**Background**

Our rehabilitation service builds its own equipment and lends it to people with a weak left hand. We need a powered orthosis: a device worn on the forearm that moves the wearer's own fingers, thumb and wrist. It copies movements sent over a serial line by a separate sensing device, which we already have.

**Goals**

- Open and close each of the five digits on its own, and bend the wrist. Closing the hand must not move the wrist.
- Close from flat hand to fist within 2 s.
- Hold a 300 g object.
- Move the wrist through at least 40° of flexion and 25° of extension.
- Let the wearer turn the forearm at least 30° each way.
- Never drive a joint past the range set for its wearer, even if the software fails.
- When power is cut, let a helper free every joint, and take the device off, without tools.
- Let us run each unit through its full motion before a person wears it.

**Constraints**

- Ten units a year. It is a middle-priced product: cost matters, but comes after safety.
- The wearer has a size 8 hand. The forearm is about 88 by 63 mm below the elbow and 61 by 44 mm at the wrist.
- At most 1.3 kg on the arm, without the battery.
- Round the forearm, at most 220 mm across in either direction. No hard part may lie more than 260 mm behind the wrist joint, so that the elbow stays free.
- Power comes from our 6 V, 7 A belt pack, whose lead ends in a two-pin GX16 plug.
- A stop control within reach of the other hand must cut the supply and survive a 100 N blow.
- No moving part of the drive may rub on skin.
- For use in dry rooms.

The designer's answer:

**What the hand and wrist ask for**

- Grip: 300 g weighs 2.9 N. Held between thumb and finger at a friction of 0.3, it needs 2.9 / (2 × 0.3) ≈ 5 N of pinch.
- Wrist: I take hand and glove as 0.5 kg at 70 mm, and the object at 60 mm. That makes 0.34 + 0.18 = 0.52 N m.
- Five digits and a wrist, each on its own, need six drives.

**1. Half a kilogram of motors goes on the forearm**

Six 87 g gearmotors weigh 522 g. On the hand they would add 0.522 × 9.81 × 0.07 = 0.36 N m to the wrist's load. On the belt, their lines would cross elbow and shoulder; another 180° of bend at a friction of 0.08 costs 22% of the pull. So they sit on the forearm and pull by tendons.

Six in one row would lengthen the frame by 3 × 28 = 84 mm and put its end 312 mm behind the wrist, against 260 allowed. Two banks of three, 60° apart, end at 228 mm. The motors lie across the arm, so each line leaves its drum along the arm.

Four equal carriers are screwed to three ribs. Two hold motors and one holds the supply socket and stop button. The fourth is empty and only ties the ribs together; I accept its weight to keep one carrier drawing. Two straps hold the frame on the arm.

**2. One motor size for six joints**

The motor is a 25 mm, 6 V brushed type with a 99:1 gearbox: 57 rpm, 0.19 N m rated, 0.34 N m at the drivers' 1 A limit. On a 9 mm drum with 0.5 mm line, the peak pull is 0.34 / 0.00475 = 72 N. About 48% is estimated to reach a finger, or 34 N.

| Joint | Needed | Available |
|---|---|---|
| Finger knuckle, half closed | 5 N × 62 mm = 0.31 N m | 34 N × 15.8 mm = 0.54 N m peak |
| Thumb knuckle, straight | 5 N × 46 mm = 0.23 N m | 34 N × 12.8 mm = 0.44 N m peak |
| Wrist | 0.52 N m | 1.0 N m rated, 1.8 peak |

A 75:1 gearbox would be faster, but would cut a finger's pinch from about 9 to 7 N. The slower one closes in 1.7 s at 57 rpm; 2 s needs about 48 rpm under load, which is to be tested.

The wrist line runs round a sheave on the hand and back to the cuff, so two falls pull at a 25 mm arm. One fall would give about 0.5 N m rated, which leaves no margin for the 0.52 N m needed.

The gearbox's bush carries the spool. At the start of the shaft's flat, 72 N × 7.45 mm gives about 100 MPa of bending, which reverses as the shaft turns. The flat's notch and the torque come on top, so the shaft's fatigue strength has to be worked out for its steel. The bush's life is to be tested.

**3. A fist that leaves the wrist alone**

A digit's bare line across the wrist would bend the wrist too. So each digit's two lines cross it inside sheaths that slide through the cuff and end on the hand. The pull then closes between line and sheath.

At the frame, three sheaths push on a front block with 3 × 72 = 216 N. Its ear is 6.8 mm thick and printed solid. Its stress isn't worked out yet; that sum must add the extensors' sheaths, which push too at the ends of travel, and allow for creep.

**4. Ends of travel that need no software**

Each spool winds flexor and extensor in opposite directions. Neither line has a spare turn, so the one that pays out ends on its knot and stops the joint. Eight knot holes, 45° apart, set a finger's range in steps of 45 / 9.65 ≈ 5° at the knuckle.

The knots limit only the sum of a digit's joints. Set to half a finger's travel, 24 mm, they still let the knuckle bend its whole 60°, which takes about 15 mm, if the other joints are held. So before release each driven digit joint needs check straps on its back and palm sides, set to the wearer's range. They lengthen fitting, and their strength and their hold on the knit against a stalled motor have to be worked out, then tried on the dummy, each set short of the dummy's own stops and with the digit's other joints held.

The drums are 9 and 6.7 mm because a finger's flexor travels 48 mm and its extensor about 37. Twelve springs behind the sheaths take up 9 mm of slack each.

**5. Letting go without power**

Gears resist a helper's hand, so the spools run free on their shafts and are driven by dogs that engage by 1.4 mm. A 2 mm steel comb under each bank's three spools keeps them on their dogs. One pull on two cords slides both combs 2 mm and frees all six joints. Magnets hold the combs in during use.

Left open, the spools could be reached by the other hand. So a printed cover, 2.5 mm thick and about 22 g, closes the valley between the motor banks over all six. A loop tied to the middles of both cords comes out through it and stands 13 mm off it as the pull. Cords led out themselves would be pulled along their length, not sideways, and would need about twice the force.

**6. A forearm that can turn**

A cuff strapped rigidly to the frame would block forearm rotation. A plain sliding cuff would bind: as the wrist moves, its lines pull the cuff forward with about 80 N, and 80 × 0.3 × 38 mm is 0.9 N m of drag on a weak arm. So the cuff turns on sixteen acetal rollers, and its bead runs against two thrust rollers. The bead spans 80° in a groove of 150°, which gives 35° each way.

Four rods join the ring to the frame. At the ends of wrist travel both wrist lines are tight, and I estimate their pull at 220 N. Even if one rod took it all, the lug that it is screwed to would see about 8 MPa across its eye. That is a mean: bending and the eye's notch have still to be added and set against the strength of printed PETG. The ring's back is a gate: undo two captive thumb screws and it swings out on its rod.

**7. Pulling fingers through a glove**

The device has no finger pivots of its own; the wearer's joints serve. Open nylon rings are sewn to a knit inner glove and drawn down by bands. Flexors run in closed, PTFE-lined eyes. Extensors are 10 mm tapes over the fingers. The thumb's root is set by hand and held by a strap, which saves a seventh drive.

**8. A hand to test on**

Without pivots the device cannot run empty. A jointed nylon dummy arm with a size 8 hand carries it on the bench. It also serves as the last on which the guides are sewn.

**9. Power and leads**

Six bridges at 1 A and the controller's 0.1 A draw 6.1 A, or 37 W, within the pack's 7 A. Each bridge limits its own motor, whatever the controller does. The board lies over one motor bank and takes the serial line on a two-pole terminal. Motor leads pass round the elbow end, and soft 5 mm tubes guard the sheaths.

**Making ten a year**

- **Printed PETG:** carriers, ribs, plates, blocks, rods, ring, cuff, panel, spool cover. No tooling; long loads are kept along the layers where the shape allows.
- **Nylon powder printing, PA12:** guides, caps, hand plates, dummy. It needs no supports inside thin, springy rings.
- **Turned:** aluminium spools, also milled and drilled; steel hubs, adjusters and stops; acetal rollers and sheaves.
- **Laser cut:** steel combs, with reamed pin holes; foam pads.
- **Coiled:** take-up springs. **Etched and soldered:** the circuit board.
- **Cut and flared:** 33 PTFE eye liners.
- **Bought:** motors, controller module, socket, button, screws, pins, gloves, straps, sheath ferrules.

**Assembly and service**

1. Set the inserts and liners. Join blocks, plates and carriers, and screw the carriers to the ribs.
2. Fit motors and hubs, then each comb with its three spools.
3. Pin the rods to the front rib. Fit board, panel and pads.
4. Bring the arm into the frame and close the straps.
5. Dress the dummy's hand: inner glove, guides, hand plates, bands.
6. Close cuff and ring round the wrist and pin the ring to the rods.
7. Thread and knot the lines, set the adjusters, and snap the sheath ends into the blocks. Slip the pull into the spool cover's slits and screw the cover on. Pull on the outer glove.

For service the spool cover comes off with two screws, and the pull slips out of its slits. Sheath ends snap out sideways for a new line. After a release the cover must come off too, so a screwdriver is needed before the device can be used again. With the supply still cut, the combs are pushed back by hand while the joints are moved until the dogs line up. Only when the cover is on again is the supply restored, and the controller finds its end stops again.

**Check against the brief**

- Separate digits and wrist: met, with six drives. That a grasp leaves the wrist still is to be tested.
- Fist in 2 s: 60° / 35°/s = 1.7 s at the motor's 57 rpm; to be tested on a hand.
- 300 g: met by calculation at peak torque, 0.54 N m against 0.31. At rated torque a finger has only 0.30, so a long hold relies on gear friction and is to be tested; if it slips, a second finger must share the load or the drive needs a brake.
- Wrist 40° and 25°: laid out for 45° and 30°; the knot stops are to be tested.
- Forearm 30° each way: met, 35° to each stop; the drag of the sheaths on a weak arm is to be tested.
- Range safe without software: missed at the single joints of a digit, as the knots limit only their sum; the wrist, a single joint, is limited by its knots in the design, to be tested.
- Freeing the joints without tools: to be tested with the spool cover on. I estimate a 40 N pull after the stop, and 110 N with three motors stalled.
- Taking off without tools: met; the gate has thumb screws, the cuff's halves only plug together, and all straps open by hand.
- Full motion before wearing: met, on the dummy.
- 1.3 kg: estimated at 1.1 kg; to be weighed.
- 220 mm across: met, about 165 by 180 mm with the lead loops and the release pull.
- 260 mm behind the wrist: met, 228 mm.
- Supply: met, 6.1 A.
- Stop: met in that it cuts the whole supply; its reach and the 100 N blow, at about 21 MPa in the panel, are to be tested.
- Dry rooms: met; board and motors are open and have no seals.
- Nothing moving on skin: met under gloves, sleeve and spool cover. The cover's widest gap, a wedge of 17 by 9.5 mm at the elbow end, takes a ball of 17 + 9.5 − 19.5 = 7 mm, too small for a 12 mm fingertip.
- Fit: laid out on the given hand and forearm; to be tested on a wearer.
- Cost: not costed; parts and working hours have to be added up before release.

Weak spots: the spool cover's gaps of up to 7 mm could still take in long hair or a loose thread, and the release pull could catch on things. Both hazards stay open: the cover needs a lip over its gaps, and a low guard on each side of the pull. There is no brake, so an unpowered grip relies on gear friction. There are no encoders; the controller counts motor current ripple between the stops. The model still lacks the check straps.

design.py (build123d, millimetres) builds the pieces and their assembly, and ends with product, the parts list, where each made piece names the folder of its shop programs. Its other words: bodies: what moves as one, the first standing still; joins: how the copies of a body hold; joints: a tree, each at 0 in the pose drawn; stops: copies that meet at the end of a range; couples: gears, screws, belts and cables; cables: drawn only; order: each copy with the way it comes from, and how far; show: about six seconds of the product at work; stands: false if it is held, hung or bolted down; mounted: what a wall, door or bench holds; slings: cloth or cord fast to two bodies; bends: pressed aside as the other moves; yearly: how many are made in a year; spec: the ratings, loads, sizes and flows of such a product; drives: what moves each axis; tools: tool points with their payload. Part 1 of 4:

FILE: design.py
import functools
import math

from build123d import *


# A tendon-driven hand and wrist orthosis for a left arm. It has no finger pivots of its own,
# so a jointed dummy arm wears it here in place of a person
# Arm frame: X along the forearm from the carriers' elbow end, -Y between the two motor banks.
# Bank frame: X along the arm, s along the motors from the motor plate's face, n outward from their axes.

BASE = (Align.CENTER, Align.CENTER, Align.MIN)
HANGING = (Align.CENTER, Align.CENTER, Align.MAX)
LEAD_IN = 0.4
RISE, ROLL, HEIGHT = 30, 27, 66.5

# Gearmotor, 25 mm, 6 V, 99:1
MOTOR_D, CAN_D, MOTOR_L, GEARBOX_L, NECK_L = 25, 24.4, 54, 23, 1.5
BOSS_D, BOSS_H, SHAFT_D, SHAFT_L, SHAFT_FLAT, SHAFT_IN = 7, 2.5, 4, 14.5, 1.5, 6
MOTOR_HOLES, MOTOR_HOLE_DEPTH, TAG_X, TAG_L = 17, 5, 9, 2.5
FACE_T, FACE_SEAM, NECK_LUGS, NECK_LUG_W, CRIMPS, CRIMP_W = 2, 0.3, 6, 2.5, 4, 4
MOTOR_RPM, RATED_TORQUE, PEAK_TORQUE = 57, 0.19, 0.34  # N m, the peak at the drivers' 1 A limit

# Banks: roll about the arm, hand, and how far the motor plate stands from the arm's axis along s
BANKS = {"near": (120, 1, 11), "upper": (60, -1, 11), "lower": (225, -1, 22.5), "far": (315, 1, 22.5)}
MOTOR_BANKS = ("near", "upper")
DRIVEN = {"thumb": ("upper", 2), "index": ("upper", 0), "middle": ("upper", 1), "little": ("near", 0), "ring": ("near", 1), "wrist": ("near", 2)}
BANK_R, PITCH, FIRST_MOTOR = 58, 28, 15.5
MOTOR_X = [FIRST_MOTOR + k * PITCH for k in range(3)]
DIVIDER_X = [x + PITCH / 2 for x in MOTOR_X[:2]]
CARRIER_L, CARRIER_W, CRADLE_R, CRADLE_MOUTH, WALL_TOP, FLOOR_T = 94.5, 51, 12.7, 23, 12.5, 3
FLOOR_N = -CRADLE_R - FLOOR_T
PLATE_T, PLATE_L = 2.5, 90
CARRIER_S = -PLATE_T - CARRIER_W / 2
PLATE_SCREW_N, BLOCK_SCREW_X, RIB_SCREW_Y, TOP_SCREW_Y = (6.5, -10), 87, 14, 17.5
PILOT_D, PILOT_DEPTH, SMALL_CLEAR, M3_CLEAR, M3_INSERT_D = 1.7, 6, 2.4, 3.4, 4
BLOCK_X, BLOCK_TOP_W, BLOCK_KNEE, EAR_H, EAR_S, EAR_TOP, EAR_FOOT = 84.4, 4.6, -7, 8, 11, 15.2, -14
DOVETAIL_X, DOVETAIL_W, DOVETAIL_H = 91.2, 2.8, 2
# For each motor of a bank: the slots of its two lines, and the side of the drum that the flexor leaves
FLEXOR_N, EXTENSOR_N, FLEXOR_SIDE = (12, -6, 3), (-10.5, 7.5, -1.5), (1, -1, 1)
EAR_X, SLOT_PLAY, SLIT_S = 97, 0.1, 1
RELIEF_X, RELIEF_S, FORK_RELIEF_N, SCREW_RELIEF_N = 95, 3, -12.4, -1.5  # the ear's foot stands back from the palm rod's fork, and from its screw's way in
NECK_SHARE, SLIT_SHARE = 0.8, 0.75  # a snap slot's widths before and behind its seat, as shares of what it holds
POST_L, POST_N, POST_H, FAIRLEAD_N = 5, 7.4, 10, (9.2, 10.6)  # a line passes the next spool's axis, and the one after it, so far off

# Every eye in which a line slides is lined with PTFE tube, flared to a bell at both ends
PTFE_D, PTFE_BORE, PTFE_PLAY, BELL_D, BELL_BORE, BELL_L, EYE_WALL = 1.6, 0.8, 0.1, 2.5, 2, 1.6, 2

# Ribs, pads and straps
RIB_T, RIB_W, FRONT_RIB_W, RIB_CORNERS = 3, 13, 24, (36, 14, 29)  # outside radii: between the motor banks, at the sides, at the back
RIB_X = [x - RIB_W / 2 for x in MOTOR_X]
TUNNEL_W, TUNNEL_H, STRAP_W, STRAP_T = 11.6, 1.7, 10, 1.2
PAD_L, PAD_W, PAD_T, PAD_X, PAD_S, PAD_CORNER = 82, 30, 2, 47, -24, 4

# Spools: the diameters of the extensor's and the flexor's drum, in the ratio of their lines' travels
# Hub and two grooves leave only 2.7 mm of the shaft bare
LINE_D, TAPE_T, TAPE_W, DRUMS, WRIST_DRUMS, DRUM_W = 0.5, 0.4, 10, (6.7, 9), (8, 9), 1.5
HUB_D, HUB_L, HUB_BORE, DOG_W, DOG_H, DOG_PLAY, SPOOL_S, FLAT_TURN = 9, 4, 4.02, 6, 1.5, 0.1, 0.1, 135
FLANGE_D, FLANGE_T, SPOOL_FACE, RECESS_D, DOG_FLOOR = 14, 0.6, 2.1, 9.6, 1
SPOOL_BORE, SPOOL_CHAMFER, SET_SCREW_D, SET_SCREW_L, SET_SCREW_Z, KNOT_D, KNOT_R, KNOT_HOLES = 4.03, 0.3, 2.5, 3, 2, 0.9, 5.2, 8
SPOOL_L, RECESS_Z = HUB_L + DOG_FLOOR + 2 * (DRUM_W + FLANGE_T), HUB_L - DOG_H + DOG_PLAY
DRUM_Z = [HUB_L + DOG_FLOOR + DRUM_W / 2 + k * (DRUM_W + FLANGE_T) for k in range(2)]
EXTENSOR_S, FLEXOR_S = (SPOOL_S + z for z in DRUM_Z)
DRUM_R = (DRUMS[1] + LINE_D) / 2
# For each line of a bank, by motor and side: the middles (x, s, n) of the eyes that lead it past the spools before it
FAIRLEADS = {(k, side): [(x, s, -side * FLEXOR_SIDE[k] * n) for x, n in zip(MOTOR_X[k + 1:], FAIRLEAD_N)] for k in range(3) for side, s in ((-1, FLEXOR_S), (1, EXTENSOR_S))}

# Release: a comb under each bank's spools draws all three off their hubs' dogs
COMB_T, COMB_X, COMB_N, COMB_PLAY, COMB_STROKE, UPRIGHT_W, UPRIGHT_R = 2, (6.5, 78.5), (-15.3, -2), 0.4, 2, 5, 4.2
SLIDE_D, SLIDE_HOLE, MOTOR_HEAD_D, CORD_D, CORD_HOLE, CORD_N, CORD_KNOT_D = 4, 4.3, 5.7, 1, 1.2, -3.2, 4.5
MAGNET_D, MAGNET_T, MAGNET_OFFSET, MAGNET_N = 6, 1.5, 20, -10
HEADED_D, HEADED_L, PIN_HEAD_D, PIN_HEAD_T, KEEPER_R, KEEPER_TURN = 2.02, 9.5, 4.5, 0.5, 8.35, 225
COMB_SLIDES = [(x, n) for n in PLATE_SCREW_N for x in DIVIDER_X]
COMB_PINS = [(x + KEEPER_R * math.cos(math.radians(KEEPER_TURN)), KEEPER_R * math.sin(math.radians(KEEPER_TURN))) for x in MOTOR_X]
MAGNET_X = [MOTOR_X[1] + side * MAGNET_OFFSET for side in (-1, 1)]

# Spool cover: its ends along the arm, where it starts on the near bank and where it bends over the valley, its free edge
# beside the board, the foot of its end walls, and how far each wall stays off the motor plates
COVER_T, COVER_X, COVER_S, COVER_EDGE, COVER_FOOT, COVER_GAPS = 2.5, (2, 89.7), (-16.5, 11.3), 19, -12, (0.5, 10)
PULL_HOLE, PULL_SLIT, PULL_TIE, PULL_H = 3, 0.8, 60.4, 13

# The sheaths' ends: an adjuster for each flexor and a plain stop for each extensor, each with a take-up spring in its cup
ADJUSTER_D, ADJUSTER_THREAD, RUN_OUT, HEX_AF, HEX_L, SPIGOT_D, ADJUSTER_BORE, ADJUSTER_MOUTH, ADJUSTER_CHAMFER, ADJUSTER_OUT = 3, 12, 1, 5.5, 2.5, 3.3, 1.4, 0.2, 0.3, 5.5
STOP_D, STOP_SHANK_D, STOP_SHANK_L, STOP_BORE, CUP_D, CUP_FLOOR, CUP_TOP = 3.4, 2.2, 4.5, 1.2, 2.15, 1, 8.5
# 0.31 N/mm: 2.8 N as fitted, and 9 mm of slack taken up. From 3.4 N on, the ferrule stands on the cup's rim.
SPRING_D, SPRING_WIRE, SPRING_COILS, SPRING_FREE, SPRING_L = 2, 0.25, 24, 18.5, 9.5
SHEATH_D, FERRULE_D, FERRULE_L, FERRULE_FLOOR, FERRULE_BORE, NOSE_D, NOSE_L = 1.8, 2.6, 4, 0.5, 0.8, 1.3, 6
SHEATH_START = CUP_FLOOR + SPRING_L + FERRULE_L

# Tubes, by the points that they pass between adjuster and cuff
# Over the adjusters they run straight for 20 mm
TUBE_D, MOTOR_WIRE_D, LEAD_D = 5, 1.4, 1.8
TUBE_WAYS = {
    "thumb": [(140, -72, 26), (153, -71, 35), (163, -56, 38), (169, -33, 17)],
    "index": [(136, -71, 30), (148, -67, 37), (160, -55, 33), (169, -35, 10)],
    "middle": [(128, -57, 14), (139, -60, 35), (155, -43, 41), (170, -31, 3)],
    "ring": [(128, -55, -16), (133, -52, -46), (148, -27, -51), (160, -23, -38)],
    "wrist": [(131, -62, -22), (144, -57, -37), (157, -39, -41), (169, -27, -22)],
    "little": [(128, -69, -25), (134, -60, -53), (161, -20, -44), (172, -18, -29)],
}
TRUNK_WAYS = {
    "near": [(126, -52, -21), (126, -31, -39), (121, -4, -49), (131, 27, -52), (151, 51, -39), (159, 45, -13)],
    "upper": [(129, -47, 13), (132, -42, 9), (124, -28, -26), (132, 4, -49), (149, 35, -41), (157, 36, 9)],
}
HAND_WAYS = {  # the sheaths between the cuff and their seats, in the hand's frame
    -1: {"thumb": [(8, -21, 23), (24, -18, 37)], "index": [(18, -18, 13), (35, -17, 27)], "middle": [(26, -19, 11)], "ring": [(28, -19, -14)], "little": [(14, -19, -19)]},
    1: {"thumb": [(3, 16, 32), (3, 7, 44)], "index": [], "middle": [], "ring": [], "little": []},
}
BUNDLE_WAY = [(0, -72, 17), (0, -64, -2), (0, -63, -22), (0, -64, -42), (0, -55, -56)]
SLACK_WAY = [BUNDLE_WAY[0], (-1, -66, -2), (-10, -66, -14), (-7, -66, -28), *BUNDLE_WAY[3:]]
TIES, TIE_D, TIE_R = [(-7.5, -65, -18), (-7.8, -64.5, -38)], 0.8, 4.8
EARTH_WAY = [(35, -48, 79), (28, -50, 94), (18, -56, 102), (5, -65, 98), (-6, -67, 77), (-10, -72, 40), (-10, -70, 6), (-11, -64, -31), (-11, -54, -58), (-3, -38, -76)]
MINUS_WAY = [(48, -47, 79), (36, -46, 92), (22, -46, 96), (8, -38, 90), (4, -12, 82), (9, 8, 68)]
PLUS_WAY = [(68, 4, 66), (48, -4, 68), (33, -14, 72)]

# Rods
ROD_L, ROD_W, ROD_T, EYE_R, FORK_W, FORK_L, FORK_TAPER, LUG_W = 78, 7, 6, 4.5, 15, 7, 10, 5
HEAD_SINK, NUT_SINK = 2.5, 3
FRONT_PIN_X, FRONT_PIN_R = 177.3, 45
REAR_PIN_R, LUG_ROOT_R = {0: 44, 90: 59, 180: 48, 270: 59}, {0: 41.7, 90: 57.7, 180: 46.3, 270: 57.7}  # by the angle round the arm

# Wrist ring
RING_X, RING_W, RING_BORE_R, RING_R, RIDGE_R, RIDGE_BASE, RIDGE_TOP = 182, 33, 37.2, 42.5, 49.5, 16, 8
RING_MIDDLE, RING_SCREW_R, SLEEVE_NUT_D, SLEEVE_NUT_L, SLEEVE_NUT_HEAD = RING_X + RING_W / 2, 45.5, 4, 8, 6
GATE_BOSS_R, GATE_BOSS_L, GATE_SCREW_L, KEEPER_D, KEEPER_T, KEEPER_ROOM, KEEPER_TRAVEL = 4.2, 11, 16, 2.5, 1, 5.2, 5.5
KNOB_D, KNOB_T, KNOB_H, KNOB_COLLAR, KNOB_GROOVES = 12, 2.5, 7.5, 6, 34  # DIN 464 M3
ROLLER_D, ROLLER_W, ROLLER_EDGE, ROLLER_BOSS_R, ROLLER_ANGLES = 7, 3.6, 4.5, 3.6, (-70, -20, 20, 70)
PIN_D, PIN_L, PIN_SEAT, PIN_RUN, ROLLER_BORE, ROLLER_CHAMFER = 2, 10, 2.1, 2.3, 2.1, 0.3
THRUST_W, THRUST_BORE, THRUST_PIN_D, THRUST_PIN_L = 3, 3.1, 3, 10.5
DOWEL_X, DOWEL_R, DOWEL_DEPTH = 189, 40, 6
BEAD_X, BEAD_R, BEAD_TOP, BEAD_PLAY, BEAD_ARC, TWIST = 202, 40, 4, 0.4, 80, 35

# Inner cuff
CUFF_ROLL, CUFF_X, CUFF_END, JOURNAL_R, SKIRT_T = 17, 150, 220, 36.5, 1.8
LIP_R, LIP_L = 34.2, 4.6  # the glove is pulled over this lip
OVAL_R, OVAL_OFFSET, OVAL_END_R, FLARE, MOUTH = 42, 18, 20, 3, 0.8  # a bore of 65 by 48, which widens with the forearm to 72 by 54
ROLLER_R = JOURNAL_R + ROLLER_D / 2 + 0.15
# The digits' tubes slide through the cuff as the wrist bends, the thumb's furthest. The wrist's two sheaths end in the cuff.
SOCKET_R, SOCKET_DEPTH, FINGER_TUBE_IN, THUMB_TUBE_IN, LIP_SLOT_W, WAY_D = 31.8, 10, 32, 44, 4.6, 2.4
RAMP_L, RAMP_DROP, RAMP_W = 20, 10, 2.2  # on the back, the fingers' ways open toward the wrist, so that their sheaths bend gently to the hand
PALM_SOCKETS = {"thumb": -39, "index": -27, "middle": -15, "wrist": 15, "ring": 27, "little": 39}  # from the palm side toward the little finger
BACK_SOCKETS = {"thumb": 235, "index": 222, "middle": 208, "wrist": 196, "ring": 170, "little": 145}
SOCKETS, DEAD_ENDS = {-1: PALM_SOCKETS, 1: BACK_SOCKETS}, {-1: 9, 1: 190}  # each wrist line comes back to a spliced eye round a steel pin
SHORT_PIN_L, DEAD_END_X, DEAD_END_R, DEAD_PIN_R, DEAD_POCKET = 8, 216.8, 28, 25, (6.5, 3.6, 3)
CUFF_DOWEL_Z, CUFF_DOWEL_L, LINER_L, LINER_ARC, LINER_X = 34.5, 6, 20, 70, (165, 192.5)

# Board, in the upper bank's frame; Y runs away from the shafts
BOARD_X, BOARD_Y, BOARD_L, BOARD_W, BOARD_T, SPACER_H = 1, -8, 92, 70, 1.6, 3
BOARD_N = WALL_TOP + SPACER_H
REST_W, REST_L = 3, 50
TOP_SCREWS = [(x, -CARRIER_S + side * TOP_SCREW_Y) for x in DIVIDER_X for side in (-1, 1)]
TIE_SLOT, TIE_SLOT_SIZE, TERMINAL_HOLE, PIN_HOLE, PAD_HOLE = (37, -4.5), (4, 2), 1.3, 1, 1.6
TERMINAL_PITCH, TERMINAL_H, TERMINAL_FRONT, TERMINAL_BACK, CLAMP_Z, LEAD_L = 5, 10, 4, 3.6, 3.4, 3.4
MOTOR_TERMINAL, LINK_TERMINAL, DRIVER_X = (7, 24), (88.5, 1), 15.5
HEADER_PITCH, HEADER_PINS, HEADER_ROWS, HEADER_W, HEADER_H = 2.54, 20, 15.24, 2.5, 8.5
MODULE, MODULE_L, MODULE_W = (58.5, 8), 53, 20.8
CAPACITOR, CAPACITOR_D, CAPACITOR_H, CAPACITOR_PITCH = (67.5, 46), 12.5, 16, 5
CHOKE, CHOKE_D, CHOKE_H, CHOKE_PITCH = (79.5, 50), 7, 9, 3
WIRE_PADS = {"plus": (29.5, 59), "earth": (37, 55), "minus": (50, 55)}

# Switch panel on the far carrier
PANEL_L, PANEL_W, PANEL_T, PANEL_THREAD, PANEL_NUT = 87, 44, 2.5, 16, 18
SOCKET_PITCH, SOCKET_BACK, SOCKET_FRONT, BUTTON_PITCH, BUTTON_BACK, TAG_BACK = 7.6, 7.5, 11.5, 7, 11, 4.5

# Hand: the wrist's axis, and for each digit its knuckle, spread, lift, twist and how far it is bent as worn
WRIST_X, WRIST_BACK, WRIST_RANGE = 228, 10, (-30, 45)
DIGITS = {
    "thumb": ((24.5, -5, 66), 68, 8, 76, 27),
    "index": ((56, 0, 47), 23, 0, -9, 5),
    "middle": ((65, 0, 27), 12, 0, -11, 12),
    "ring": ((73, 0, 4), 13, 0, -12, 8),
    "little": ((72, 0, -20), 13, 0, -14, 26),
}
FINGERS = ("index", "middle", "ring", "little")
# Links from the knuckle out: length (the last to the centre of its round tip) and the radius of a size 8 hand
FINGER, LITTLE, THUMB = ((38, 9.5), (25, 8.5), (13, 7.5)), ((32, 8.5), (22, 8.5), (13, 7.5)), ((30, 10), (16, 8.5))
LINKS = {"thumb": THUMB, "index": FINGER, "middle": FINGER, "ring": FINGER, "little": LITTLE}
BEND = {"thumb": (55, 55), **dict.fromkeys(FINGERS, (60, 90, 60))}
OVERSTRETCH = {("thumb", 1): 15}  # every other joint's range starts with its two bones in line
METACARPAL_L, ROOT_TILT, OPPOSITION, OPPOSED = 34, 48, 70, 65  # the thumb's root swings it from flat to face the fingers, and forward, away from the ring
FLEXOR_TRAVEL = {"thumb": 26, "index": 48, "middle": 48, "ring": 48, "little": 46}
GRASP, GRIP_POINT = {"thumb": 28, **dict.fromkeys(FINGERS, 36)}, (58, -17, 11)
# The digits' lines cross the wrist inside their sheaths, so they neither bend it nor move with it. Its own lines have two falls each.
WRIST_ARM, WRIST_FALLS = 25, 2
# What sheaths, fairleads and eyes leave of the pull, at a friction of 0.08 in PTFE; the wrist's is that of its longer way, with 9 per cent lost at the sheave
EFFICIENCY = {"thumb": 0.47, **dict.fromkeys(FINGERS, 0.48), "wrist": 0.5}

# The inner glove and what is sewn to it
KNIT_T, BAND_T, WRIST_BAND_W, WRIST_BAND_T, GAUNTLET_X, GAUNTLET_Z, WEB_X = 0.5, 0.5, 12, 1.6, 9, (-27, 31), -5
GUIDE_SIDE, GUIDE_PALM, GUIDE_BACK, TUNNEL_T, TAPE_PLAY, STITCH_D, STITCH_PITCH = 0.8, 3.2, 2, 0.6, 0.6, 1.2, 4
LARGE_GUIDE_W, GUIDE_W, CAP_W, STIRRUP_W, STIRRUP_T, WINDOW_L = 12, 7, 5, 14, 1.2, 1.4
GUIDE_X = {THUMB: (12, 11.5), FINGER: (13.5, 10.5, 9.5), LITTLE: (12.5, 9.5, 9.5)}  # rear edges, from each link's joint
SPLINT_X, SPLINT_W, SPLINT_T, SPLINT_SEAT_X, SPLINT_EYES, SPLINT_SKEW = -8, 15, 1.6, -2, {-1: -13.5, 1: 15}, {-1: 45, 1: 0}
SPLINT_ROWS = (-115, -55, 0, 55, 115)  # of stitches, in degrees from the crown: one on each side of each seat
HAND_PLATE_T, EYE_H, SEAT_W, SEAT_L, HAND_STRAP_X, KERB_L = 1.6, 15.3, 4.6, 5, 41.5, 3
BRIDGE_X, BRIDGE_L, BRIDGE_GAP, BRIDGE_WALL, BRIDGE_FLARE = dict(zip(FINGERS, (0, -4, -7, -7))), 3, 1.6, 1.2, 0.5
TAPE_RUN = 42  # from seat to bridge: the extensor's 37 mm of travel, and 5 for the joint of line and tape
FAN = dict(zip(FINGERS, (23, 11, 10, 3)))  # how the lines spread from the wrist to the knuckles
SEAT_X = {-1: dict(zip(FINGERS, (-4, -5, -5, -5))), 1: {digit: x - BRIDGE_L / 2 - TAPE_RUN for digit, x in BRIDGE_X.items()}}  # the sheaths' seats, from each knuckle
HAND_PLATE_OUTLINES = {
    -1: [(19, -18), (50, -25), (68, -24), (69, 6), (60, 29), (52, 49), (45, 45), (38, 36), (35, 17), (19, 14)],
    1: [(15, -26), (24, -26), (36, -23), (50, -23), (68, -28), (70, -3), (67, 11), (62, 33), (55, 55), (47, 46), (36, 43), (9, 31), (15, 5)],
}
SHEAVE_X, SHEAVE_H, SHEAVE_Z = 23, 18.5, 7
SHEAVE_D, SHEAVE_W, SHEAVE_ROOT, SHEAVE_GROOVE_R, SHEAVE_PLAY, SHROUD_T, SHROUD_H, SHROUD_FOOT = 8, 3, 6.5, 1, 0.4, 1.2, 1.5, 9

# The dummy's hand
TONGUE_W, TONGUE_R, SLOT_W, SLOT_FLOOR, HEEL_W, HEEL_GAP, JOINT_GAP, FINGER_PIN_L, STUB_L, PEG_D, PEG_L = 6, 5.5, 6.6, 6, 4, 0.1, 0.5, 14, 12, 10, 5
ROOT_R, ROOT_W, ROOT_PLAY, ROOT_SEAT, ROOT_SCREW_D, ROOT_SCREW_L, ROOT_PILOT, ROOT_BOSS_R, ROOT_BOSS_L = 9, 12, 0.05, 5, 2.9, 13, 2.3, 3.5, 9
NOTCH_R, NOTCH_FLOOR, NOTCH_FRONT = 17, 7.5, 37
PALM_T, NOSE_W, CHEEK_Z, WRIST_PIN_D, WRIST_PIN_L, WRIST_END, WRIST_COLLAR = 22, 24, 21, 4, 40, 216, 2
PALM_Z, PALM_EDGE, BOSS_L, SPIGOT_R = (-31, 53), 9, 7, 10
PALM_OUTLINE = [(0, -CHEEK_Z), (20, -33), (58, -33), (57, 8), (48, 32), (39, 55), (35, 55), (0, CHEEK_Z)]

# Glove and sleeves: rows across the hand at x, from y0 to y1 and z0 to z1, and how full the section is
GLOVE_T, SLEEVE_T, DUMMY_T = 0.6, 0.8, 1.6
CUFF_SEAM_X, CUFF_SEAM_LEAN = 17, 6
GLOVE_CUFF_ROWS = [(CUFF_END - LIP_L, -35.2, 35.2, -34.8, 43, 2.15), (CUFF_END + 0.5, -35.3, 35.3, -34.8, 45, 2.15)]  # square to the forearm
GLOVE_ROWS = [
    (6, -32.5, 33.5, -33.5, 49.5, 2.4),
    (15, -29.5, 29.5, -33.5, 52, 2.9),
    (24, -26, 25.5, -34, 54, 3.4),
    (34, -22.5, 22.5, -34.5, 56, 3.8),
    (44, -22, 22, -34.5, 57, 4),
    (54, -21.5, 22, -34, 57.5, 4.1),
    (63, -21, 21, -33.5, 52, 3.8),
    (71, -20, 19.5, -32, 43, 3.5),
    (78, -16.5, 13.5, -28, 33, 2.7),
    (82, -13, 7, -21, 23, 2.3),
]
THENAR = [((15, -9, 6), 9), ((14, -10, 16), 17), ((14, -10, 29), 21), ((16.5, -7, 46), 21.5)]  # centre and radius
GLOVE_THUMB_R, GLOVE_KNUCKLE = 16.5, (5.5, 1.4)  # at a finger's knuckle it stands off so far to palm and back, and to the sides
ARM_Y, ARM_A, ARM_B, ARM_START = -2.6, 31.7, 44, -2
TAPER_ROWS = [(96, ARM_Y, 0, ARM_A, ARM_B, 0), (114, -2, -1, 31, 43, 3), (132, -1, -2.5, 28.5, 40.5, 10), (CUFF_X - WRIST_COLLAR - 0.3, 0, 0, 26, 35.3, CUFF_ROLL)]  # x, centre, half axes, roll
ELBOW_ROLL, ELBOW_BEND, ELBOW_R, ELBOW_POINT = 56, 64, 60, 4
UPPER_ARM_R, UPPER_ARM_L, HEM_W, HEM_T, BARE_L, STAND_D = 55, 46, 17, 1.2, 14, 20
CELL_D, CELL_DEPTH, CELL_ROW, CELL_ROWS, CELL_TURN, CELL_ARC = 3.6, 0.4, 4.8, 8, 8, 104  # the sleeve's mesh, so far each way from the crook of the arm
SEAM_SPAN, SEAM_T = (0.68, 0.84), 0.5  # the plain band that ends the mesh, as shares of the way round the elbow

ARM = Pos(0, 0, HEIGHT) * Rot(0, -RISE, 0) * Rot(-ROLL, 0, 0)
CUFF = Rot(CUFF_ROLL, 0, 0)
HAND = CUFF * Pos(WRIST_X, 0, 0) * Rot(0, 0, WRIST_BACK)
ALONG_X, ALONG_Y = Rot(0, 90, 0), Rot(-90, 0, 0)


def bank(name, x=0, s=0, n=0):
    roll, hand, stand = BANKS[name]
    return Rot(roll, 0, 0) * Pos(x, hand * (stand + s), BANK_R + n)


def on_plate(name, x, s, n=0):
    """A place in a bank whose Z points the way the shafts do."""
    return bank(name, x, s, n) * Rot(-90 * BANKS[name][1], 0, 0)


def on_board(x=0, y=0, z=BOARD_T):
    return bank("upper", x, -y, BOARD_N + z)


def round_arm(angle, x, radius):
    """A place on the arm whose Z points outward; angle 0 is -Y, and it rises toward -Z."""
    return Rot(90 + angle, 0, 0) * Pos(x, 0, radius)


def rear_pin_x(angle):
    return FRONT_PIN_X - math.sqrt(ROD_L**2 - (REAR_PIN_R[angle] - FRONT_PIN_R) ** 2)


def rod_place(angle):
    """The lower rod is turned end for end, so that its screws' heads face the palm side too."""
    slope = math.degrees(math.asin((REAR_PIN_R[angle] - FRONT_PIN_R) / ROD_L))
    return round_arm(angle, rear_pin_x(angle), REAR_PIN_R[angle]) * Rot(0, slope, 0) * Pos(ROD_L / 2, 0, 0) * Rot(0, 0, 180 * (angle == 90))


def joint_span(digit, k):
    """The least and the most bend of joint k."""
    back = OVERSTRETCH.get((digit, k), 0)
    return -back, BEND[digit][k] - back


def worn(digit, k):
    return joint_span(digit, k)[0] + DIGITS[digit][4] * BEND[digit][k] / BEND[digit][0]


def knuckle(digit):
    """In the hand's frame: X along the straight digit, -Y the way it bends, Z the joint's axis."""
    at, spread, lift, twist, _ = DIGITS[digit]
    return Pos(at) * Rot(0, -spread, 0) * Rot(0, 0, -lift) * Rot(twist, 0, 0)


def link(digit, k):
    start = link(digit, k - 1) * Pos(LINKS[digit][k - 1][0], 0, 0) if k else knuckle(digit)
    return start * Rot(0, 0, -worn(digit, k))


METACARPAL = knuckle("thumb")  # at the thumb's knuckle, with X along the bone behind it
THUMB_ROOT = METACARPAL * Pos(-METACARPAL_L, 0, 0) * Rot(-ROOT_TILT, 0, 0)  # -Y the way it swings, Z its axis


def guide_span(digit, k):
    """From where to where the guide, or the cap's ring, sits on link k."""
    links = LINKS[digit]
    start = GUIDE_X[links][k]
    return start, start + (CAP_W if k == len(links) - 1 else LARGE_GUIDE_W if (links, k) == (FINGER, 0) else GUIDE_W)


def bore(d, depth, lead=LEAD_IN):
    """A hole with its lead-in, down from z = 0."""
    with BuildPart(mode=Mode.PRIVATE) as hole:
        with BuildSketch(Plane.XZ):
            Polygon((0, 0), (d / 2 + lead, 0), (d / 2, -lead), (d / 2, -depth), (0, -depth), align=None)
        revolve(axis=Axis.Z)
    return hole.part


def drill(places, d, depth, lead=LEAD_IN):
    """The same hole at each of the places."""
    return [place * bore(d, depth, lead) for place in places]


def trumpet(d, mouth, length):
    """A round way down from z = 0 with a bell at each end. A short one has room only for a small bell below."""
    low = min(BELL_L, length - BELL_L)
    with BuildPart(mode=Mode.PRIVATE) as form:
        with BuildSketch(Plane.XZ):
            with BuildLine():
                upper = TangentArc((d / 2, -BELL_L), (mouth / 2, 0), tangent=(0, 1))
                lower = TangentArc((d / 2, low - length), (d / 2 + (mouth - d) / 2 * math.sqrt(low / BELL_L), -length), tangent=(0, -1))
                Polyline(upper @ 1, (0, 0), (0, -length), lower @ 1)
                if length > 2 * BELL_L:
                    Line(upper @ 0, lower @ 0)
            make_face()
        revolve(axis=Axis.Z)
    return form.part


def eyes(places, length):
    """The hole for a liner at each of the places."""
    return [place * trumpet(PTFE_D + PTFE_PLAY, BELL_D, length) for place in places]


def eye_liner(length):
    """Cut from tube, pushed into its eye and flared with a hot cone, so that the line meets no edge"""
    with BuildPart() as liner:
        add(trumpet(PTFE_D, BELL_D, length))
        add(trumpet(PTFE_BORE, BELL_BORE, length), mode=Mode.SUBTRACT)
    return liner.part


def make_seat_liner():
    return eye_liner(EYE_WALL)


def make_post_liner():
    return eye_liner(POST_L)


def make_small_guide_liner():
    return eye_liner(GUIDE_W)


def make_large_guide_liner():
    return eye_liner(LARGE_GUIDE_W)


# Forearm frame


def make_carrier():
    """Cradles for three motors, with two strap tunnels below; it is the same either way round."""
    with BuildPart() as carrier:
        with BuildSketch(Plane.XZ):
            with Locations((0, FLOOR_N)):
                Rectangle(MOTOR_X[2], WALL_TOP - FLOOR_N, align=Align.MIN)
                Rectangle(CARRIER_L, FLOOR_T, align=Align.MIN)
            with Locations(*[(x, 0) for x in MOTOR_X]):
                Circle(CRADLE_R - 0.05, mode=Mode.SUBTRACT)
                Rectangle(CRADLE_MOUTH, 2 * CRADLE_R, mode=Mode.SUBTRACT)
            with Locations(*[(x, FLOOR_N) for x in DIVIDER_X]):
                Rectangle(PITCH - RIB_W - 0.4, RIB_T, align=(Align.CENTER, Align.MAX))
                Rectangle(TUNNEL_W, TUNNEL_H, align=(Align.CENTER, Align.MAX), mode=Mode.SUBTRACT)
            with Locations((DOVETAIL_X, -CRADLE_R)):
                add(dovetail(0))
        extrude(amount=CARRIER_W / 2, both=True)
        with Locations(*[(x, side * RIB_SCREW_Y, -CRADLE_R) for x in MOTOR_X for side in (-1, 1)]):
            CounterSinkHole(M3_CLEAR / 2, 3.4, FLOOR_T, 90)
        add(drill([Pos(x, side * CARRIER_W / 2, n) * Rot(-90 * side, 0, 0) for x in DIVIDER_X for n in PLATE_SCREW_N for side in (-1, 1)], PILOT_D, PILOT_DEPTH, 0.3), mode=Mode.SUBTRACT)
        add(drill([Pos(x, side * TOP_SCREW_Y, WALL_TOP) for x in DIVIDER_X for side in (-1, 1)], PILOT_D, PILOT_DEPTH + 1, 0.3), mode=Mode.SUBTRACT)
    return carrier.part


def dovetail(play):
    with BuildSketch(mode=Mode.PRIVATE) as section:
        top, root = DOVETAIL_W / 2 + play, DOVETAIL_W / 2 + play - DOVETAIL_H / 4
        Polygon((-root, 0), (root, 0), (top, DOVETAIL_H + play), (-top, DOVETAIL_H + play), align=None)
    return section.sketch


def make_motor_plate():
    with BuildPart() as plate:
        with BuildSketch(Plane.XZ) as outline:
            with Locations((0, FLOOR_N)):
                Rectangle(PLATE_L, WALL_TOP - FLOOR_N, align=Align.MIN)
            fillet(outline.vertices(), 1)
            with Locations(*[(x, 0) for x in MOTOR_X]):
                Circle(BOSS_D / 2 + 0.15, mode=Mode.SUBTRACT)
                with GridLocations(MOTOR_HOLES, 0, 2, 1):
                    Circle(M3_CLEAR / 2, mode=Mode.SUBTRACT)
            with Locations(*[(x, n) for x in (*DIVIDER_X, BLOCK_SCREW_X) for n in PLATE_SCREW_N]):
                Circle(SMALL_CLEAR / 2, mode=Mode.SUBTRACT)
        extrude(amount=PLATE_T / 2, both=True)
        chamfer([e for e in plate.edges().filter_by(GeomType.CIRCLE) if e.radius > BOSS_D / 2], LEAD_IN)
    return plate.part


def fairlead_plate(hand):
    """The plate of a bank with motors. Its posts lead the lines clear of the spools before them, and its magnets hold the release comb in"""
    bare = make_motor_plate()
    with BuildPart() as plate:
        add(Pos(0, -PLATE_T / 2, 0) * bare)
        with BuildSketch(Plane.XZ):
            with Locations(*[(x, side * (POST_N + WALL_TOP) / 2) for x in MOTOR_X[1:] for side in (-1, 1)]):
                Rectangle(POST_L, WALL_TOP - POST_N)
        extrude(amount=-POST_H)
        chamfer(plate.edges().group_by(Axis.Y)[-1], LEAD_IN)
        add(eyes([Pos(x + POST_L / 2, s, n) * ALONG_X for line in FAIRLEADS.values() for x, s, n in line], POST_L), mode=Mode.SUBTRACT)
        add(drill([Pos(x, 0, MAGNET_N) * ALONG_Y for x in MAGNET_X], MAGNET_D + 0.2, MAGNET_T, 0.3), mode=Mode.SUBTRACT)
        add(drill([Pos(x, 0, CORD_N) * ALONG_Y for x in DIVIDER_X], CORD_KNOT_D, PLATE_T, 0.3), mode=Mode.SUBTRACT)
        if hand < 0:
            mirror(about=Plane.XZ, mode=Mode.REPLACE)
    return plate.part


def make_motor_plate_right():
    return fairlead_plate(1)


def make_motor_plate_left():
    return fairlead_plate(-1)


def snap_slot(d, s):
    """A seat that is open toward the other bank, behind a neck whose two teeth spring apart at a pull of 25 to 50 N."""
    slit, neck, wide = SLIT_SHARE * d / 2, NECK_SHARE * d / 2, d / 2 + SLOT_PLAY
    side = [(SLIT_S, slit), (s, slit), (s, neck), (s + neck, neck), (s + neck + 1, wide), (EAR_S, wide)]
    with BuildSketch(mode=Mode.PRIVATE) as slot:
        Polygon(*[(x, -y) for x, y in side], *reversed(side), align=None)
        with Locations((s, 0)):
            Circle((d + SLOT_PLAY) / 2)
    return slot.sketch


def front_block(hand):
    """Closes the bank and takes the push of its six sheaths to the motor plate."""
    with BuildPart() as block:
        with BuildSketch(Plane.XZ.offset(PLATE_T)):
            Polygon((BLOCK_X, -CRADLE_R), (CARRIER_L, -CRADLE_R), (CARRIER_L, BLOCK_KNEE), (BLOCK_X + BLOCK_TOP_W, WALL_TOP), (BLOCK_X, WALL_TOP), align=None)
        extrude(amount=CARRIER_W)
        with BuildSketch(Plane.YZ.offset(BLOCK_X)):
            Polygon((-2 * EAR_H, -CRADLE_R), (-PLATE_T, -CRADLE_R), (-PLATE_T, WALL_TOP), (-EAR_H, WALL_TOP), (-2 * EAR_H, BLOCK_KNEE), align=None)
        extrude(amount=CARRIER_L - BLOCK_X)
        with BuildSketch(Plane.YZ.offset(PLATE_L + 0.2)):
            Polygon((-EAR_H, -CRADLE_R), (-PLATE_T, -CRADLE_R), (0, EAR_FOOT), (EAR_S, EAR_FOOT), (EAR_S, EAR_TOP), (0, EAR_TOP), (-EAR_H, WALL_TOP), align=None)
            for d, s, heights in ((ADJUSTER_D, FLEXOR_S, FLEXOR_N), (STOP_SHANK_D, EXTENSOR_S, EXTENSOR_N)):
                slot = snap_slot(d, s)
                with Locations(*[(0, n) for n in heights]):
                    add(slot, mode=Mode.SUBTRACT)
        extrude(amount=EAR_X - PLATE_L - 0.2)
        with BuildSketch(Plane.YZ.offset(RELIEF_X)):
            Polygon((-EAR_H, EAR_FOOT), (EAR_S, EAR_FOOT), (EAR_S, FORK_RELIEF_N), (RELIEF_S, FORK_RELIEF_N), (RELIEF_S, EXTENSOR_N[0]), (SLIT_S, EXTENSOR_N[0]), (-EAR_H, SCREW_RELIEF_N), align=None)
        extrude(amount=EAR_X - RELIEF_X, mode=Mode.SUBTRACT)
        with BuildSketch(Plane.XZ.offset(PLATE_T)):
            with Locations((DOVETAIL_X, -CRADLE_R)):
                add(dovetail(0.25))
                Trapezoid(DOVETAIL_W + 0.6, 0.6, 45, align=(Align.CENTER, Align.MIN))
        extrude(amount=CARRIER_W, mode=Mode.SUBTRACT)
        add(drill([Pos(BLOCK_SCREW_X, -PLATE_T, n) * ALONG_Y for n in PLATE_SCREW_N], PILOT_D, PILOT_DEPTH, 0.3), mode=Mode.SUBTRACT)
        if hand < 0:
            mirror(about=Plane.XZ, mode=Mode.REPLACE)
    return block.part


def make_front_block_right():
    return front_block(1)


def make_front_block_left():
    return front_block(-1)


def rib_outline(inset):
    """Flats under the four carriers, joined by arcs."""
    rolls, reach = sorted(roll for roll, _, _ in BANKS.values()), BANK_R + FLOOR_N - inset
    corners = []
    for a, b in zip(rolls, rolls[1:] + [rolls[0] + 360]):
        far = reach / math.cos(math.radians(b - a) / 2)
        corners.append((-far * math.sin(math.radians(a + b) / 2), far * math.cos(math.radians(a + b) / 2)))
    with BuildSketch(mode=Mode.PRIVATE) as outline:
        Polygon(*corners, align=None)
        for corner, radius in zip(corners, (*RIB_CORNERS, RIB_CORNERS[1])):
            fillet(outline.vertices().sort_by_distance(corner)[0], radius - inset)
    return outline.sketch


def rib_screws(x, n):
    return [bank(name, x, CARRIER_S + side * RIB_SCREW_Y, n) for name in BANKS for side in (-1, 1)]


def hoop(width):
    with BuildPart(mode=Mode.PRIVATE) as rib:
        with BuildSketch(Plane.YZ):
            add(rib_outline(0))
            add(rib_outline(RIB_T), mode=Mode.SUBTRACT)
        extrude(amount=width)
        chamfer(rib.edges().group_by(Axis.X)[0] + rib.edges().group_by(Axis.X)[-1], LEAD_IN)
        add(drill(rib_screws(RIB_W / 2, FLOOR_N), M3_INSERT_D, RIB_T + 0.5, 0.3), mode=Mode.SUBTRACT)
    return rib.part


def make_rib():
    return hoop(RIB_W)


def lug(pin, root):
    """The tongue that a rod's fork takes, from the corners of its root to its eye."""
    with BuildPart(mode=Mode.PRIVATE) as tongue:
        with BuildSketch(Plane.XZ):
            Polygon(*root, (pin[0], pin[1] + EYE_R), (pin[0], pin[1] - EYE_R), align=None)
            with Locations(pin):
                Circle(EYE_R)
                Circle(M3_CLEAR / 2 - 0.1, mode=Mode.SUBTRACT)
        extrude(amount=LUG_W / 2, both=True)
        chamfer([e for e in tongue.edges().filter_by(GeomType.CIRCLE) if e.radius < 2], 0.3)
    return tongue.part


def make_front_rib():
    with BuildPart() as rib:
        add(hoop(FRONT_RIB_W))
        for angle, radius in REAR_PIN_R.items():
            root = LUG_ROOT_R[angle]
            corners = [(FRONT_RIB_W, root - 1), (FRONT_RIB_W / 2, root - 1), (FRONT_RIB_W / 2, root), (FRONT_RIB_W, max(root + 5, radius + 1))]
            with Locations(round_arm(angle, 0, 0)):
                add(lug((rear_pin_x(angle) - RIB_X[2], radius), corners))
    return rib.part


def make_rod():
    with BuildPart() as rod:
        with BuildSketch(Plane.XY.offset(-EYE_R)) as plan:
            side = [(-ROD_L / 2 - EYE_R, FORK_W / 2), (FORK_L - ROD_L / 2, FORK_W / 2), (FORK_L + FORK_TAPER - ROD_L / 2, ROD_W / 2)]
            side += [(-x, y) for x, y in reversed(side)]
            Polygon(*[(x, -y) for x, y in side], *reversed(side), align=None)
            fillet([v for v in plan.vertices() if abs(v.X) < ROD_L / 2], 8)
            with GridLocations(ROD_L, 0, 2, 1):
                Rectangle(2 * EYE_R + 1.6, LUG_W + 0.5, mode=Mode.SUBTRACT)
        extrude(amount=2 * EYE_R)
        with BuildSketch(Plane.XZ):
            SlotCenterToCenter(ROD_L, 2 * EYE_R)
            foot, neck = ROD_L / 2 - EYE_R, ROD_L / 2 - FORK_L - FORK_TAPER
            Polygon((-foot, -EYE_R), (foot, -EYE_R), (neck, EYE_R - ROD_T), (-neck, EYE_R - ROD_T), align=None, mode=Mode.SUBTRACT)
        extrude(amount=FORK_W, both=True, mode=Mode.INTERSECT)
        with Locations(*[Pos(end * ROD_L / 2, -FORK_W / 2, 0) * Rot(90, 0, 0) for end in (-1, 1)]):
            CounterBoreHole(M3_CLEAR / 2 - 0.1, 3, HEAD_SINK, FORK_W)
        with BuildSketch(Plane.XZ.offset(-FORK_W / 2)):  # pockets that hold the locknuts
            with GridLocations(ROD_L, 0, 2, 1):
                RegularPolygon(2.85, 6, major_radius=False)
        extrude(amount=NUT_SINK, mode=Mode.SUBTRACT)
    return rod.part


def make_spool_hub():
    """Its set screw bears on the shaft's flat. Two flats make its end a dog, which drives the spool"""
    with BuildPart() as hub:
        Cylinder(HUB_D / 2, HUB_L, align=BASE)
        Hole(HUB_BORE / 2)
        chamfer([e for e in hub.edges().filter_by(GeomType.CIRCLE).group_by(Axis.Z)[0] if e.radius < SHAFT_D], SPOOL_CHAMFER)
        with Locations(*[(0, side * (DOG_W - DOG_PLAY + HUB_D) / 2, HUB_L) for side in (-1, 1)]):
            Box(HUB_D, HUB_D, DOG_H, align=HANGING, mode=Mode.SUBTRACT)
        with Locations((0, 0, SET_SCREW_Z)):
            Cylinder(SET_SCREW_D / 2, HUB_D, rotation=(0, 90, 0), align=BASE, mode=Mode.SUBTRACT)  # M2.5
    return hub.part


def spool(drums):
    """It is free on the shaft, and its slot sits on the hub's dog. Flexor and extensor wind opposite ways, each in its own groove, and each is knotted outside its flange.
    Neither line has a spare turn: at the end of the range the one that pays out hangs on its knot, and holds the joint against the other.
    The hole of the outer flange in which the flexor is knotted sets how far apart the two ends lie"""
    with BuildPart() as reel:
        with BuildSketch(Plane.XZ):
            Polygon((SPOOL_BORE / 2, RECESS_Z), (RECESS_D / 2, RECESS_Z), (RECESS_D / 2, SPOOL_FACE), (FLANGE_D / 2, SPOOL_FACE), (FLANGE_D / 2, SPOOL_L), (SPOOL_BORE / 2, SPOOL_L), align=None)
            with Locations(*[(d / 2, z) for d, z in zip(drums, DRUM_Z)]):
                Rectangle(FLANGE_D, DRUM_W, align=(Align.MIN, Align.CENTER), mode=Mode.SUBTRACT)
        revolve(axis=Axis.Z)
        Box(2 * FLANGE_D, DOG_W, HUB_L, align=BASE, mode=Mode.SUBTRACT)
        add(drill([Pos(0, 0, HUB_L) * Rot(180, 0, 0)], SPOOL_BORE, DOG_FLOOR, SPOOL_CHAMFER), mode=Mode.SUBTRACT)
        with Locations((-KNOT_R, 0, HUB_L)):
            Cylinder(KNOT_D / 2, SPOOL_L, align=BASE, mode=Mode.SUBTRACT)
        with Locations((0, 0, SPOOL_L)), PolarLocations(KNOT_R, KNOT_HOLES):
            Cylinder(KNOT_D / 2, FLANGE_T, align=HANGING, mode=Mode.SUBTRACT)
    return reel.part


def make_spool():
    return spool(DRUMS)


def make_wrist_spool():
    return spool(WRIST_DRUMS)


def make_release_comb():
    """Two cords join the two combs. One pull on them lifts both off their magnets and all six spools off their dogs,
    so that every joint is free over its whole range, without power or a tool. Held in, it keeps the spools on by the heads of its pins"""
    with BuildPart() as comb:
        with BuildSketch():
            with Locations((COMB_X[0], COMB_N[0])):
                RectangleRounded(COMB_X[1] - COMB_X[0], COMB_N[1] - COMB_N[0], 1, align=Align.MIN)
            with Locations(*[(x, PLATE_SCREW_N[0]) for x in DIVIDER_X]):
                Circle(UPRIGHT_R)
                Rectangle(UPRIGHT_W, PLATE_SCREW_N[0] - COMB_N[1], align=(Align.CENTER, Align.MAX))
            with Locations(*[(x, 0) for x in MOTOR_X]):
                Circle(HUB_D / 2 + COMB_PLAY, mode=Mode.SUBTRACT)
                with GridLocations(MOTOR_HOLES, 0, 2, 1):
                    Circle(MOTOR_HEAD_D / 2 + COMB_PLAY, mode=Mode.SUBTRACT)
            with Locations(*[(x, -(POST_N + WALL_TOP) / 2) for x in MOTOR_X[1:]]):
                RectangleRounded(POST_L + 2 * COMB_PLAY, WALL_TOP - POST_N + 2 * COMB_PLAY, COMB_PLAY, mode=Mode.SUBTRACT)
            for d, places in ((SLIDE_HOLE, COMB_SLIDES), (CORD_HOLE, [(x, CORD_N) for x in DIVIDER_X]), (PIN_D, COMB_PINS)):
                with Locations(*places):
                    Circle(d / 2, mode=Mode.SUBTRACT)
        extrude(amount=COMB_T / 2, both=True)
    return comb.part


COVER_R = -bank("near", 0, COVER_S[1], WALL_TOP).position.Y  # from the arm's axis to the cover's inside
COVER_SCREWS = [bank("near", x, CARRIER_S + TOP_SCREW_Y, WALL_TOP + COVER_T) for x in DIVIDER_X]


def in_section(name, s, n):
    """A place in a bank, as y and z in the arm's frame."""
    spot = bank(name, 0, s, n).position
    return spot.Y, spot.Z


def make_spool_cover():
    """Closes the valley between the motor banks, so that the other hand can't reach the spools. It is screwed to the near carrier,
    and its free edge passes the board's. The release pull comes out through two holes, whose slits let it slip out when the cover is taken off"""
    (rear, bend), top, inside = COVER_S, WALL_TOP + COVER_T, WALL_TOP + 1
    with BuildPart() as cover:
        with BuildSketch(Plane.YZ.offset(COVER_X[0])):
            Polygon(in_section("near", rear, WALL_TOP), in_section("near", bend, WALL_TOP), (-COVER_R, COVER_EDGE), (-COVER_R - COVER_T, COVER_EDGE),
                    in_section("near", bend + COVER_T * math.tan(math.radians(15)), top), in_section("near", rear, top), align=None)
        extrude(amount=COVER_X[1] - COVER_X[0])
        for x, gap in zip((COVER_X[0], COVER_X[1] - COVER_T), COVER_GAPS):
            with BuildSketch(Plane.YZ.offset(x)):
                Polygon(in_section("near", gap, COVER_FOOT), in_section("upper", gap, COVER_FOOT), in_section("upper", gap, -1), (-COVER_R - 1, COVER_EDGE),
                        in_section("near", bend, inside), in_section("near", gap, inside), align=None)
            extrude(amount=COVER_T)
        with Locations(*[on_plate("near", x, -PLATE_T) for x in MOTOR_X]):  # clear of the motors' crowns
            Cylinder(MOTOR_D / 2 + 0.5, CARRIER_W, align=HANGING, mode=Mode.SUBTRACT)
        add(drill(COVER_SCREWS, SMALL_CLEAR, COVER_T + 1, 0.3), mode=Mode.SUBTRACT)
        add(drill([round_arm(0, x, COVER_R + COVER_T) for x in DIVIDER_X], PULL_HOLE, COVER_T + 1), mode=Mode.SUBTRACT)
        with Locations(*[(x, -COVER_R, 0) for x in DIVIDER_X]):
            Box(PULL_SLIT, 3 * COVER_T, COVER_EDGE + 1, align=BASE, mode=Mode.SUBTRACT)
    return cover.part


def pin_with_head(d, length):
    with BuildPart() as pin:
        Cylinder(d / 2, length, align=HANGING)
        chamfer(pin.edges().sort_by(Axis.Z)[0], ROLLER_CHAMFER)
        Cylinder(PIN_HEAD_D / 2, PIN_HEAD_T, align=BASE)
    return pin.part


def make_headed_pin():
    """Pressed into a comb, it keeps a spool on its dog"""
    return pin_with_head(HEADED_D, HEADED_L)


def make_thrust_pin():
    """Glued into the ring, it carries and keeps a thrust roller"""
    return pin_with_head(THRUST_PIN_D, THRUST_PIN_L)


def make_adjuster():
    """A hollow M3 screw whose locknut bears on the block. It is lifted out of its slot, slack, and set there with two spanners: 5.5 mm.
    Flexor and extensor are one loop over the spool, so it tightens both. The wrist's is set until, at 10 degrees of flexion, each ferrule is 0.5 mm off its rim"""
    inside, thread, c = ADJUSTER_BORE / 2, ADJUSTER_D / 2, ADJUSTER_CHAMFER
    with BuildPart() as adjuster:
        with BuildSketch(Plane.XZ):
            Polygon((inside, ADJUSTER_MOUTH - ADJUSTER_THREAD), (inside + ADJUSTER_MOUTH, -ADJUSTER_THREAD), (thread - c, -ADJUSTER_THREAD), (thread, c - ADJUSTER_THREAD), (thread, 0),
                    (SPIGOT_D / 2, 0), (SPIGOT_D / 2, CUP_TOP), (CUP_D / 2, CUP_TOP), (CUP_D / 2, CUP_FLOOR), (inside, CUP_FLOOR), align=None)
        revolve(axis=Axis.Z)
        with BuildSketch():
            RegularPolygon(HEX_AF / 2, 6, major_radius=False)
            Circle(thread, mode=Mode.SUBTRACT)
        extrude(amount=HEX_L)
    return adjuster.part


def make_sheath_stop():
    with BuildPart() as stop:
        Cylinder(STOP_D / 2, CUP_TOP, align=BASE)
        Cylinder(STOP_SHANK_D / 2, STOP_SHANK_L, align=HANGING)
        with Locations((0, 0, CUP_TOP)):
            CounterBoreHole(STOP_BORE / 2, CUP_D / 2, CUP_TOP - CUP_FLOOR)
    return stop.part


def make_take_up_spring():
    with BuildPart() as spring:
        Cylinder(SPRING_D / 2, SPRING_L, align=BASE)
        Hole(SPRING_D / 2 - SPRING_WIRE)
    return spring.part


def make_pad():
    with BuildPart() as pad:
        with BuildSketch():
            RectangleRounded(PAD_L, PAD_W, PAD_CORNER)
        extrude(amount=PAD_T)
    return pad.part


def strap_outline(out):
    """Through the tunnels of both motor banks and round the back of the arm."""
    n = FLOOR_N - TUNNEL_H + 0.1 + out
    exit_ = bank("upper", 0, CARRIER_S - CARRIER_W / 2 - 0.1 - out, n).position
    a, b = ARM_A + out, ARM_B + out
    u, v = (exit_.Y - ARM_Y) / a, exit_.Z / b
    touch = math.atan2(v, u) - math.acos(1 / math.hypot(u, v))
    upper = [(p.Y, p.Z) for p in (bank("upper", 0, -PLATE_T - 4, n).position, exit_)] + [(ARM_Y + a * math.cos(touch), b * math.sin(touch))]
    with BuildSketch(mode=Mode.PRIVATE) as outline:
        with BuildLine():
            Polyline(*reversed(upper), *[(y, -z) for y, z in upper])
            add(Edge.make_ellipse(a, b, Plane((ARM_Y, 0, 0)), -math.degrees(touch), math.degrees(touch)))
        make_face()
    return outline.sketch


def make_strap():
    with BuildPart() as strap:
        with BuildSketch(Plane.YZ):
            add(strap_outline(STRAP_T))
            add(strap_outline(0), mode=Mode.SUBTRACT)
        extrude(amount=STRAP_W / 2, both=True)
    return strap.part

# Wrist ring and cuff

RING_NUTS = [Pos(RING_MIDDLE, LUG_W / 2, way * RING_SCREW_R) * ALONG_Y for way in (-1, 1)]  # in the ring's split, with Z toward the gate
RING_DOWELS = [Pos(DOWEL_X, LUG_W / 2, way * DOWEL_R) * ALONG_Y for way in (-1, 1)]
SLEEVE_NUT = RING_NUTS[0] * Pos(0, 0, -SLEEVE_NUT_L) * Rot(180, 0, 0)
HALVES = [Rot(0, 0, 0), Rot(180, 0, 0)]
THRUST_ROLLER = round_arm(0, BEAD_X + ROLLER_D / 2 + 0.05, JOURNAL_R + BEAD_PLAY + PIN_HEAD_T + THRUST_W / 2)
CUFF_DOWELS = [Pos(RING_MIDDLE, 0, way * CUFF_DOWEL_Z) * Rot(90, 0, 0) for way in (-1, 1)]


def bead(play, middle, arc):
    """The bead, or its groove, that holds the cuff lengthwise. The wrist lines press its square front on a thrust roller"""
    root, top, rear = JOURNAL_R - 0.5, BEAD_R + play, BEAD_X - BEAD_TOP - play
    with BuildPart(mode=Mode.PRIVATE) as ring:
        with BuildSketch(Plane.XY):
            Polygon((rear - top + root, root), (BEAD_X + play, root), (BEAD_X + play, top), (rear, top), align=None)
        revolve(axis=Axis.X, revolution_arc=arc)
    return Rot(180 + middle - arc / 2, 0, 0) * ring.part


def roller_places():
    """For one half of the ring: each roller's middle, with Z toward the face that its pin enters."""
    return [round_arm(angle, RING_MIDDLE + side * (RING_W / 2 - ROLLER_EDGE), ROLLER_R) * Rot(0, 90 * side, 0) for angle in ROLLER_ANGLES for side in (-1, 1)]


def ring_part(edge, lugs):
    """The ring from its palm side as far as y = edge, with the rollers' windows and the lugs at the angles given."""
    with BuildPart(mode=Mode.PRIVATE) as half:
        with BuildSketch(Plane.YZ.offset(RING_X)) as section:
            Circle(RING_R)
            with PolarLocations(RING_R - 2, 4):
                Trapezoid(RIDGE_BASE, RIDGE_R - RING_R + 2, math.degrees(math.atan2(RIDGE_R - RING_R + 2, (RIDGE_BASE - RIDGE_TOP) / 2)), rotation=-90, align=(Align.CENTER, Align.MIN))
            fillet([v for v in section.vertices() if math.hypot(v.X, v.Y) > RIDGE_R - 1], 2)
            with Locations((edge, 0)):
                Rectangle(2 * RIDGE_R, 3 * RIDGE_R, align=(Align.MIN, Align.CENTER), mode=Mode.SUBTRACT)
        extrude(amount=RING_W)
        with Locations(*roller_places()):
            Cylinder(ROLLER_BOSS_R, 2 * ROLLER_EDGE)
        with BuildSketch(Plane.YZ.offset(RING_X)):
            Circle(RING_BORE_R)
        extrude(amount=RING_W, mode=Mode.SUBTRACT)
        add(bead(BEAD_PLAY, 0, BEAD_ARC + 2 * TWIST), mode=Mode.SUBTRACT)  # the groove's ends are the stops
        with Locations(THRUST_ROLLER * Rot(180, 0, 0) * Pos(0, 0, THRUST_W / 2 + 1)):
            CounterBoreHole(THRUST_BORE / 2, ROLLER_D / 2 + 0.4, THRUST_W + 1.3, THRUST_PIN_L + 1)
        for angle in lugs:
            with Locations(round_arm(angle, 0, 0)):
                add(lug((FRONT_PIN_X, FRONT_PIN_R), [(RING_X + 0.2, FRONT_PIN_R - EYE_R), (RING_X + 0.2, FRONT_PIN_R + EYE_R)]))
        with Locations(*roller_places()):
            Box(ROLLER_D + 3, ROLLER_D + 0.8, ROLLER_W + 0.6, mode=Mode.SUBTRACT)
        add(drill([place * Pos(0, 0, ROLLER_EDGE) for place in roller_places()], PIN_SEAT, PIN_L, 0.3), mode=Mode.SUBTRACT)
    return half.part


def make_ring_half():
    """The palm side. The split passes behind the side lugs, so it stays bolted to three rods when the ring is opened."""
    with BuildPart() as half:
        add(ring_part(LUG_W / 2, (0, 90, 270)))
        with Locations(SLEEVE_NUT * Pos(0, 0, 4)):
            CounterBoreHole(SLEEVE_NUT_D / 2 + 0.05, SLEEVE_NUT_HEAD / 2 + 0.15, 4, SLEEVE_NUT_L + 4)
        add(drill(RING_NUTS[1:], M3_INSERT_D, GATE_SCREW_L - GATE_BOSS_L + 1, 0.3), mode=Mode.SUBTRACT)
        add(drill(RING_DOWELS, PIN_SEAT, DOWEL_DEPTH, 0.3), mode=Mode.SUBTRACT)
    return half.part


def make_ring_gate():
    """The back of the ring. With its two captive thumb screws undone it swings out on the fourth rod, whose screws are its hinges"""
    with BuildPart() as gate:
        add(HALVES[1] * ring_part(-LUG_W / 2, (0,)))
        with Locations(*RING_NUTS):
            Cylinder(GATE_BOSS_R, GATE_BOSS_L, align=BASE)
            Cylinder(M3_CLEAR / 2, GATE_BOSS_L, align=BASE, mode=Mode.SUBTRACT)
            Cylinder(KEEPER_ROOM / 2, KEEPER_T + KEEPER_TRAVEL, align=BASE, mode=Mode.SUBTRACT)
        add(drill([place * Rot(180, 0, 0) for place in RING_DOWELS], PIN_RUN, PIN_L - DOWEL_DEPTH + 1, 0.3), mode=Mode.SUBTRACT)
    return gate.part


def plain_roller(bore, width):
    with BuildPart() as roller:
        Cylinder(ROLLER_D / 2, width)
        Hole(bore / 2)
        chamfer(roller.edges().filter_by(GeomType.CIRCLE).group_by(Axis.Z)[-1], ROLLER_CHAMFER)
    return roller.part


def make_roller():
    return plain_roller(ROLLER_BORE, ROLLER_W)


def make_thrust_roller():
    return plain_roller(THRUST_BORE, THRUST_W)


def flare(x):
    """How much thicker, on each side, the forearm is at x than the wrist."""
    return FLARE * max(RING_X - x, 0) / (RING_X - CUFF_X)
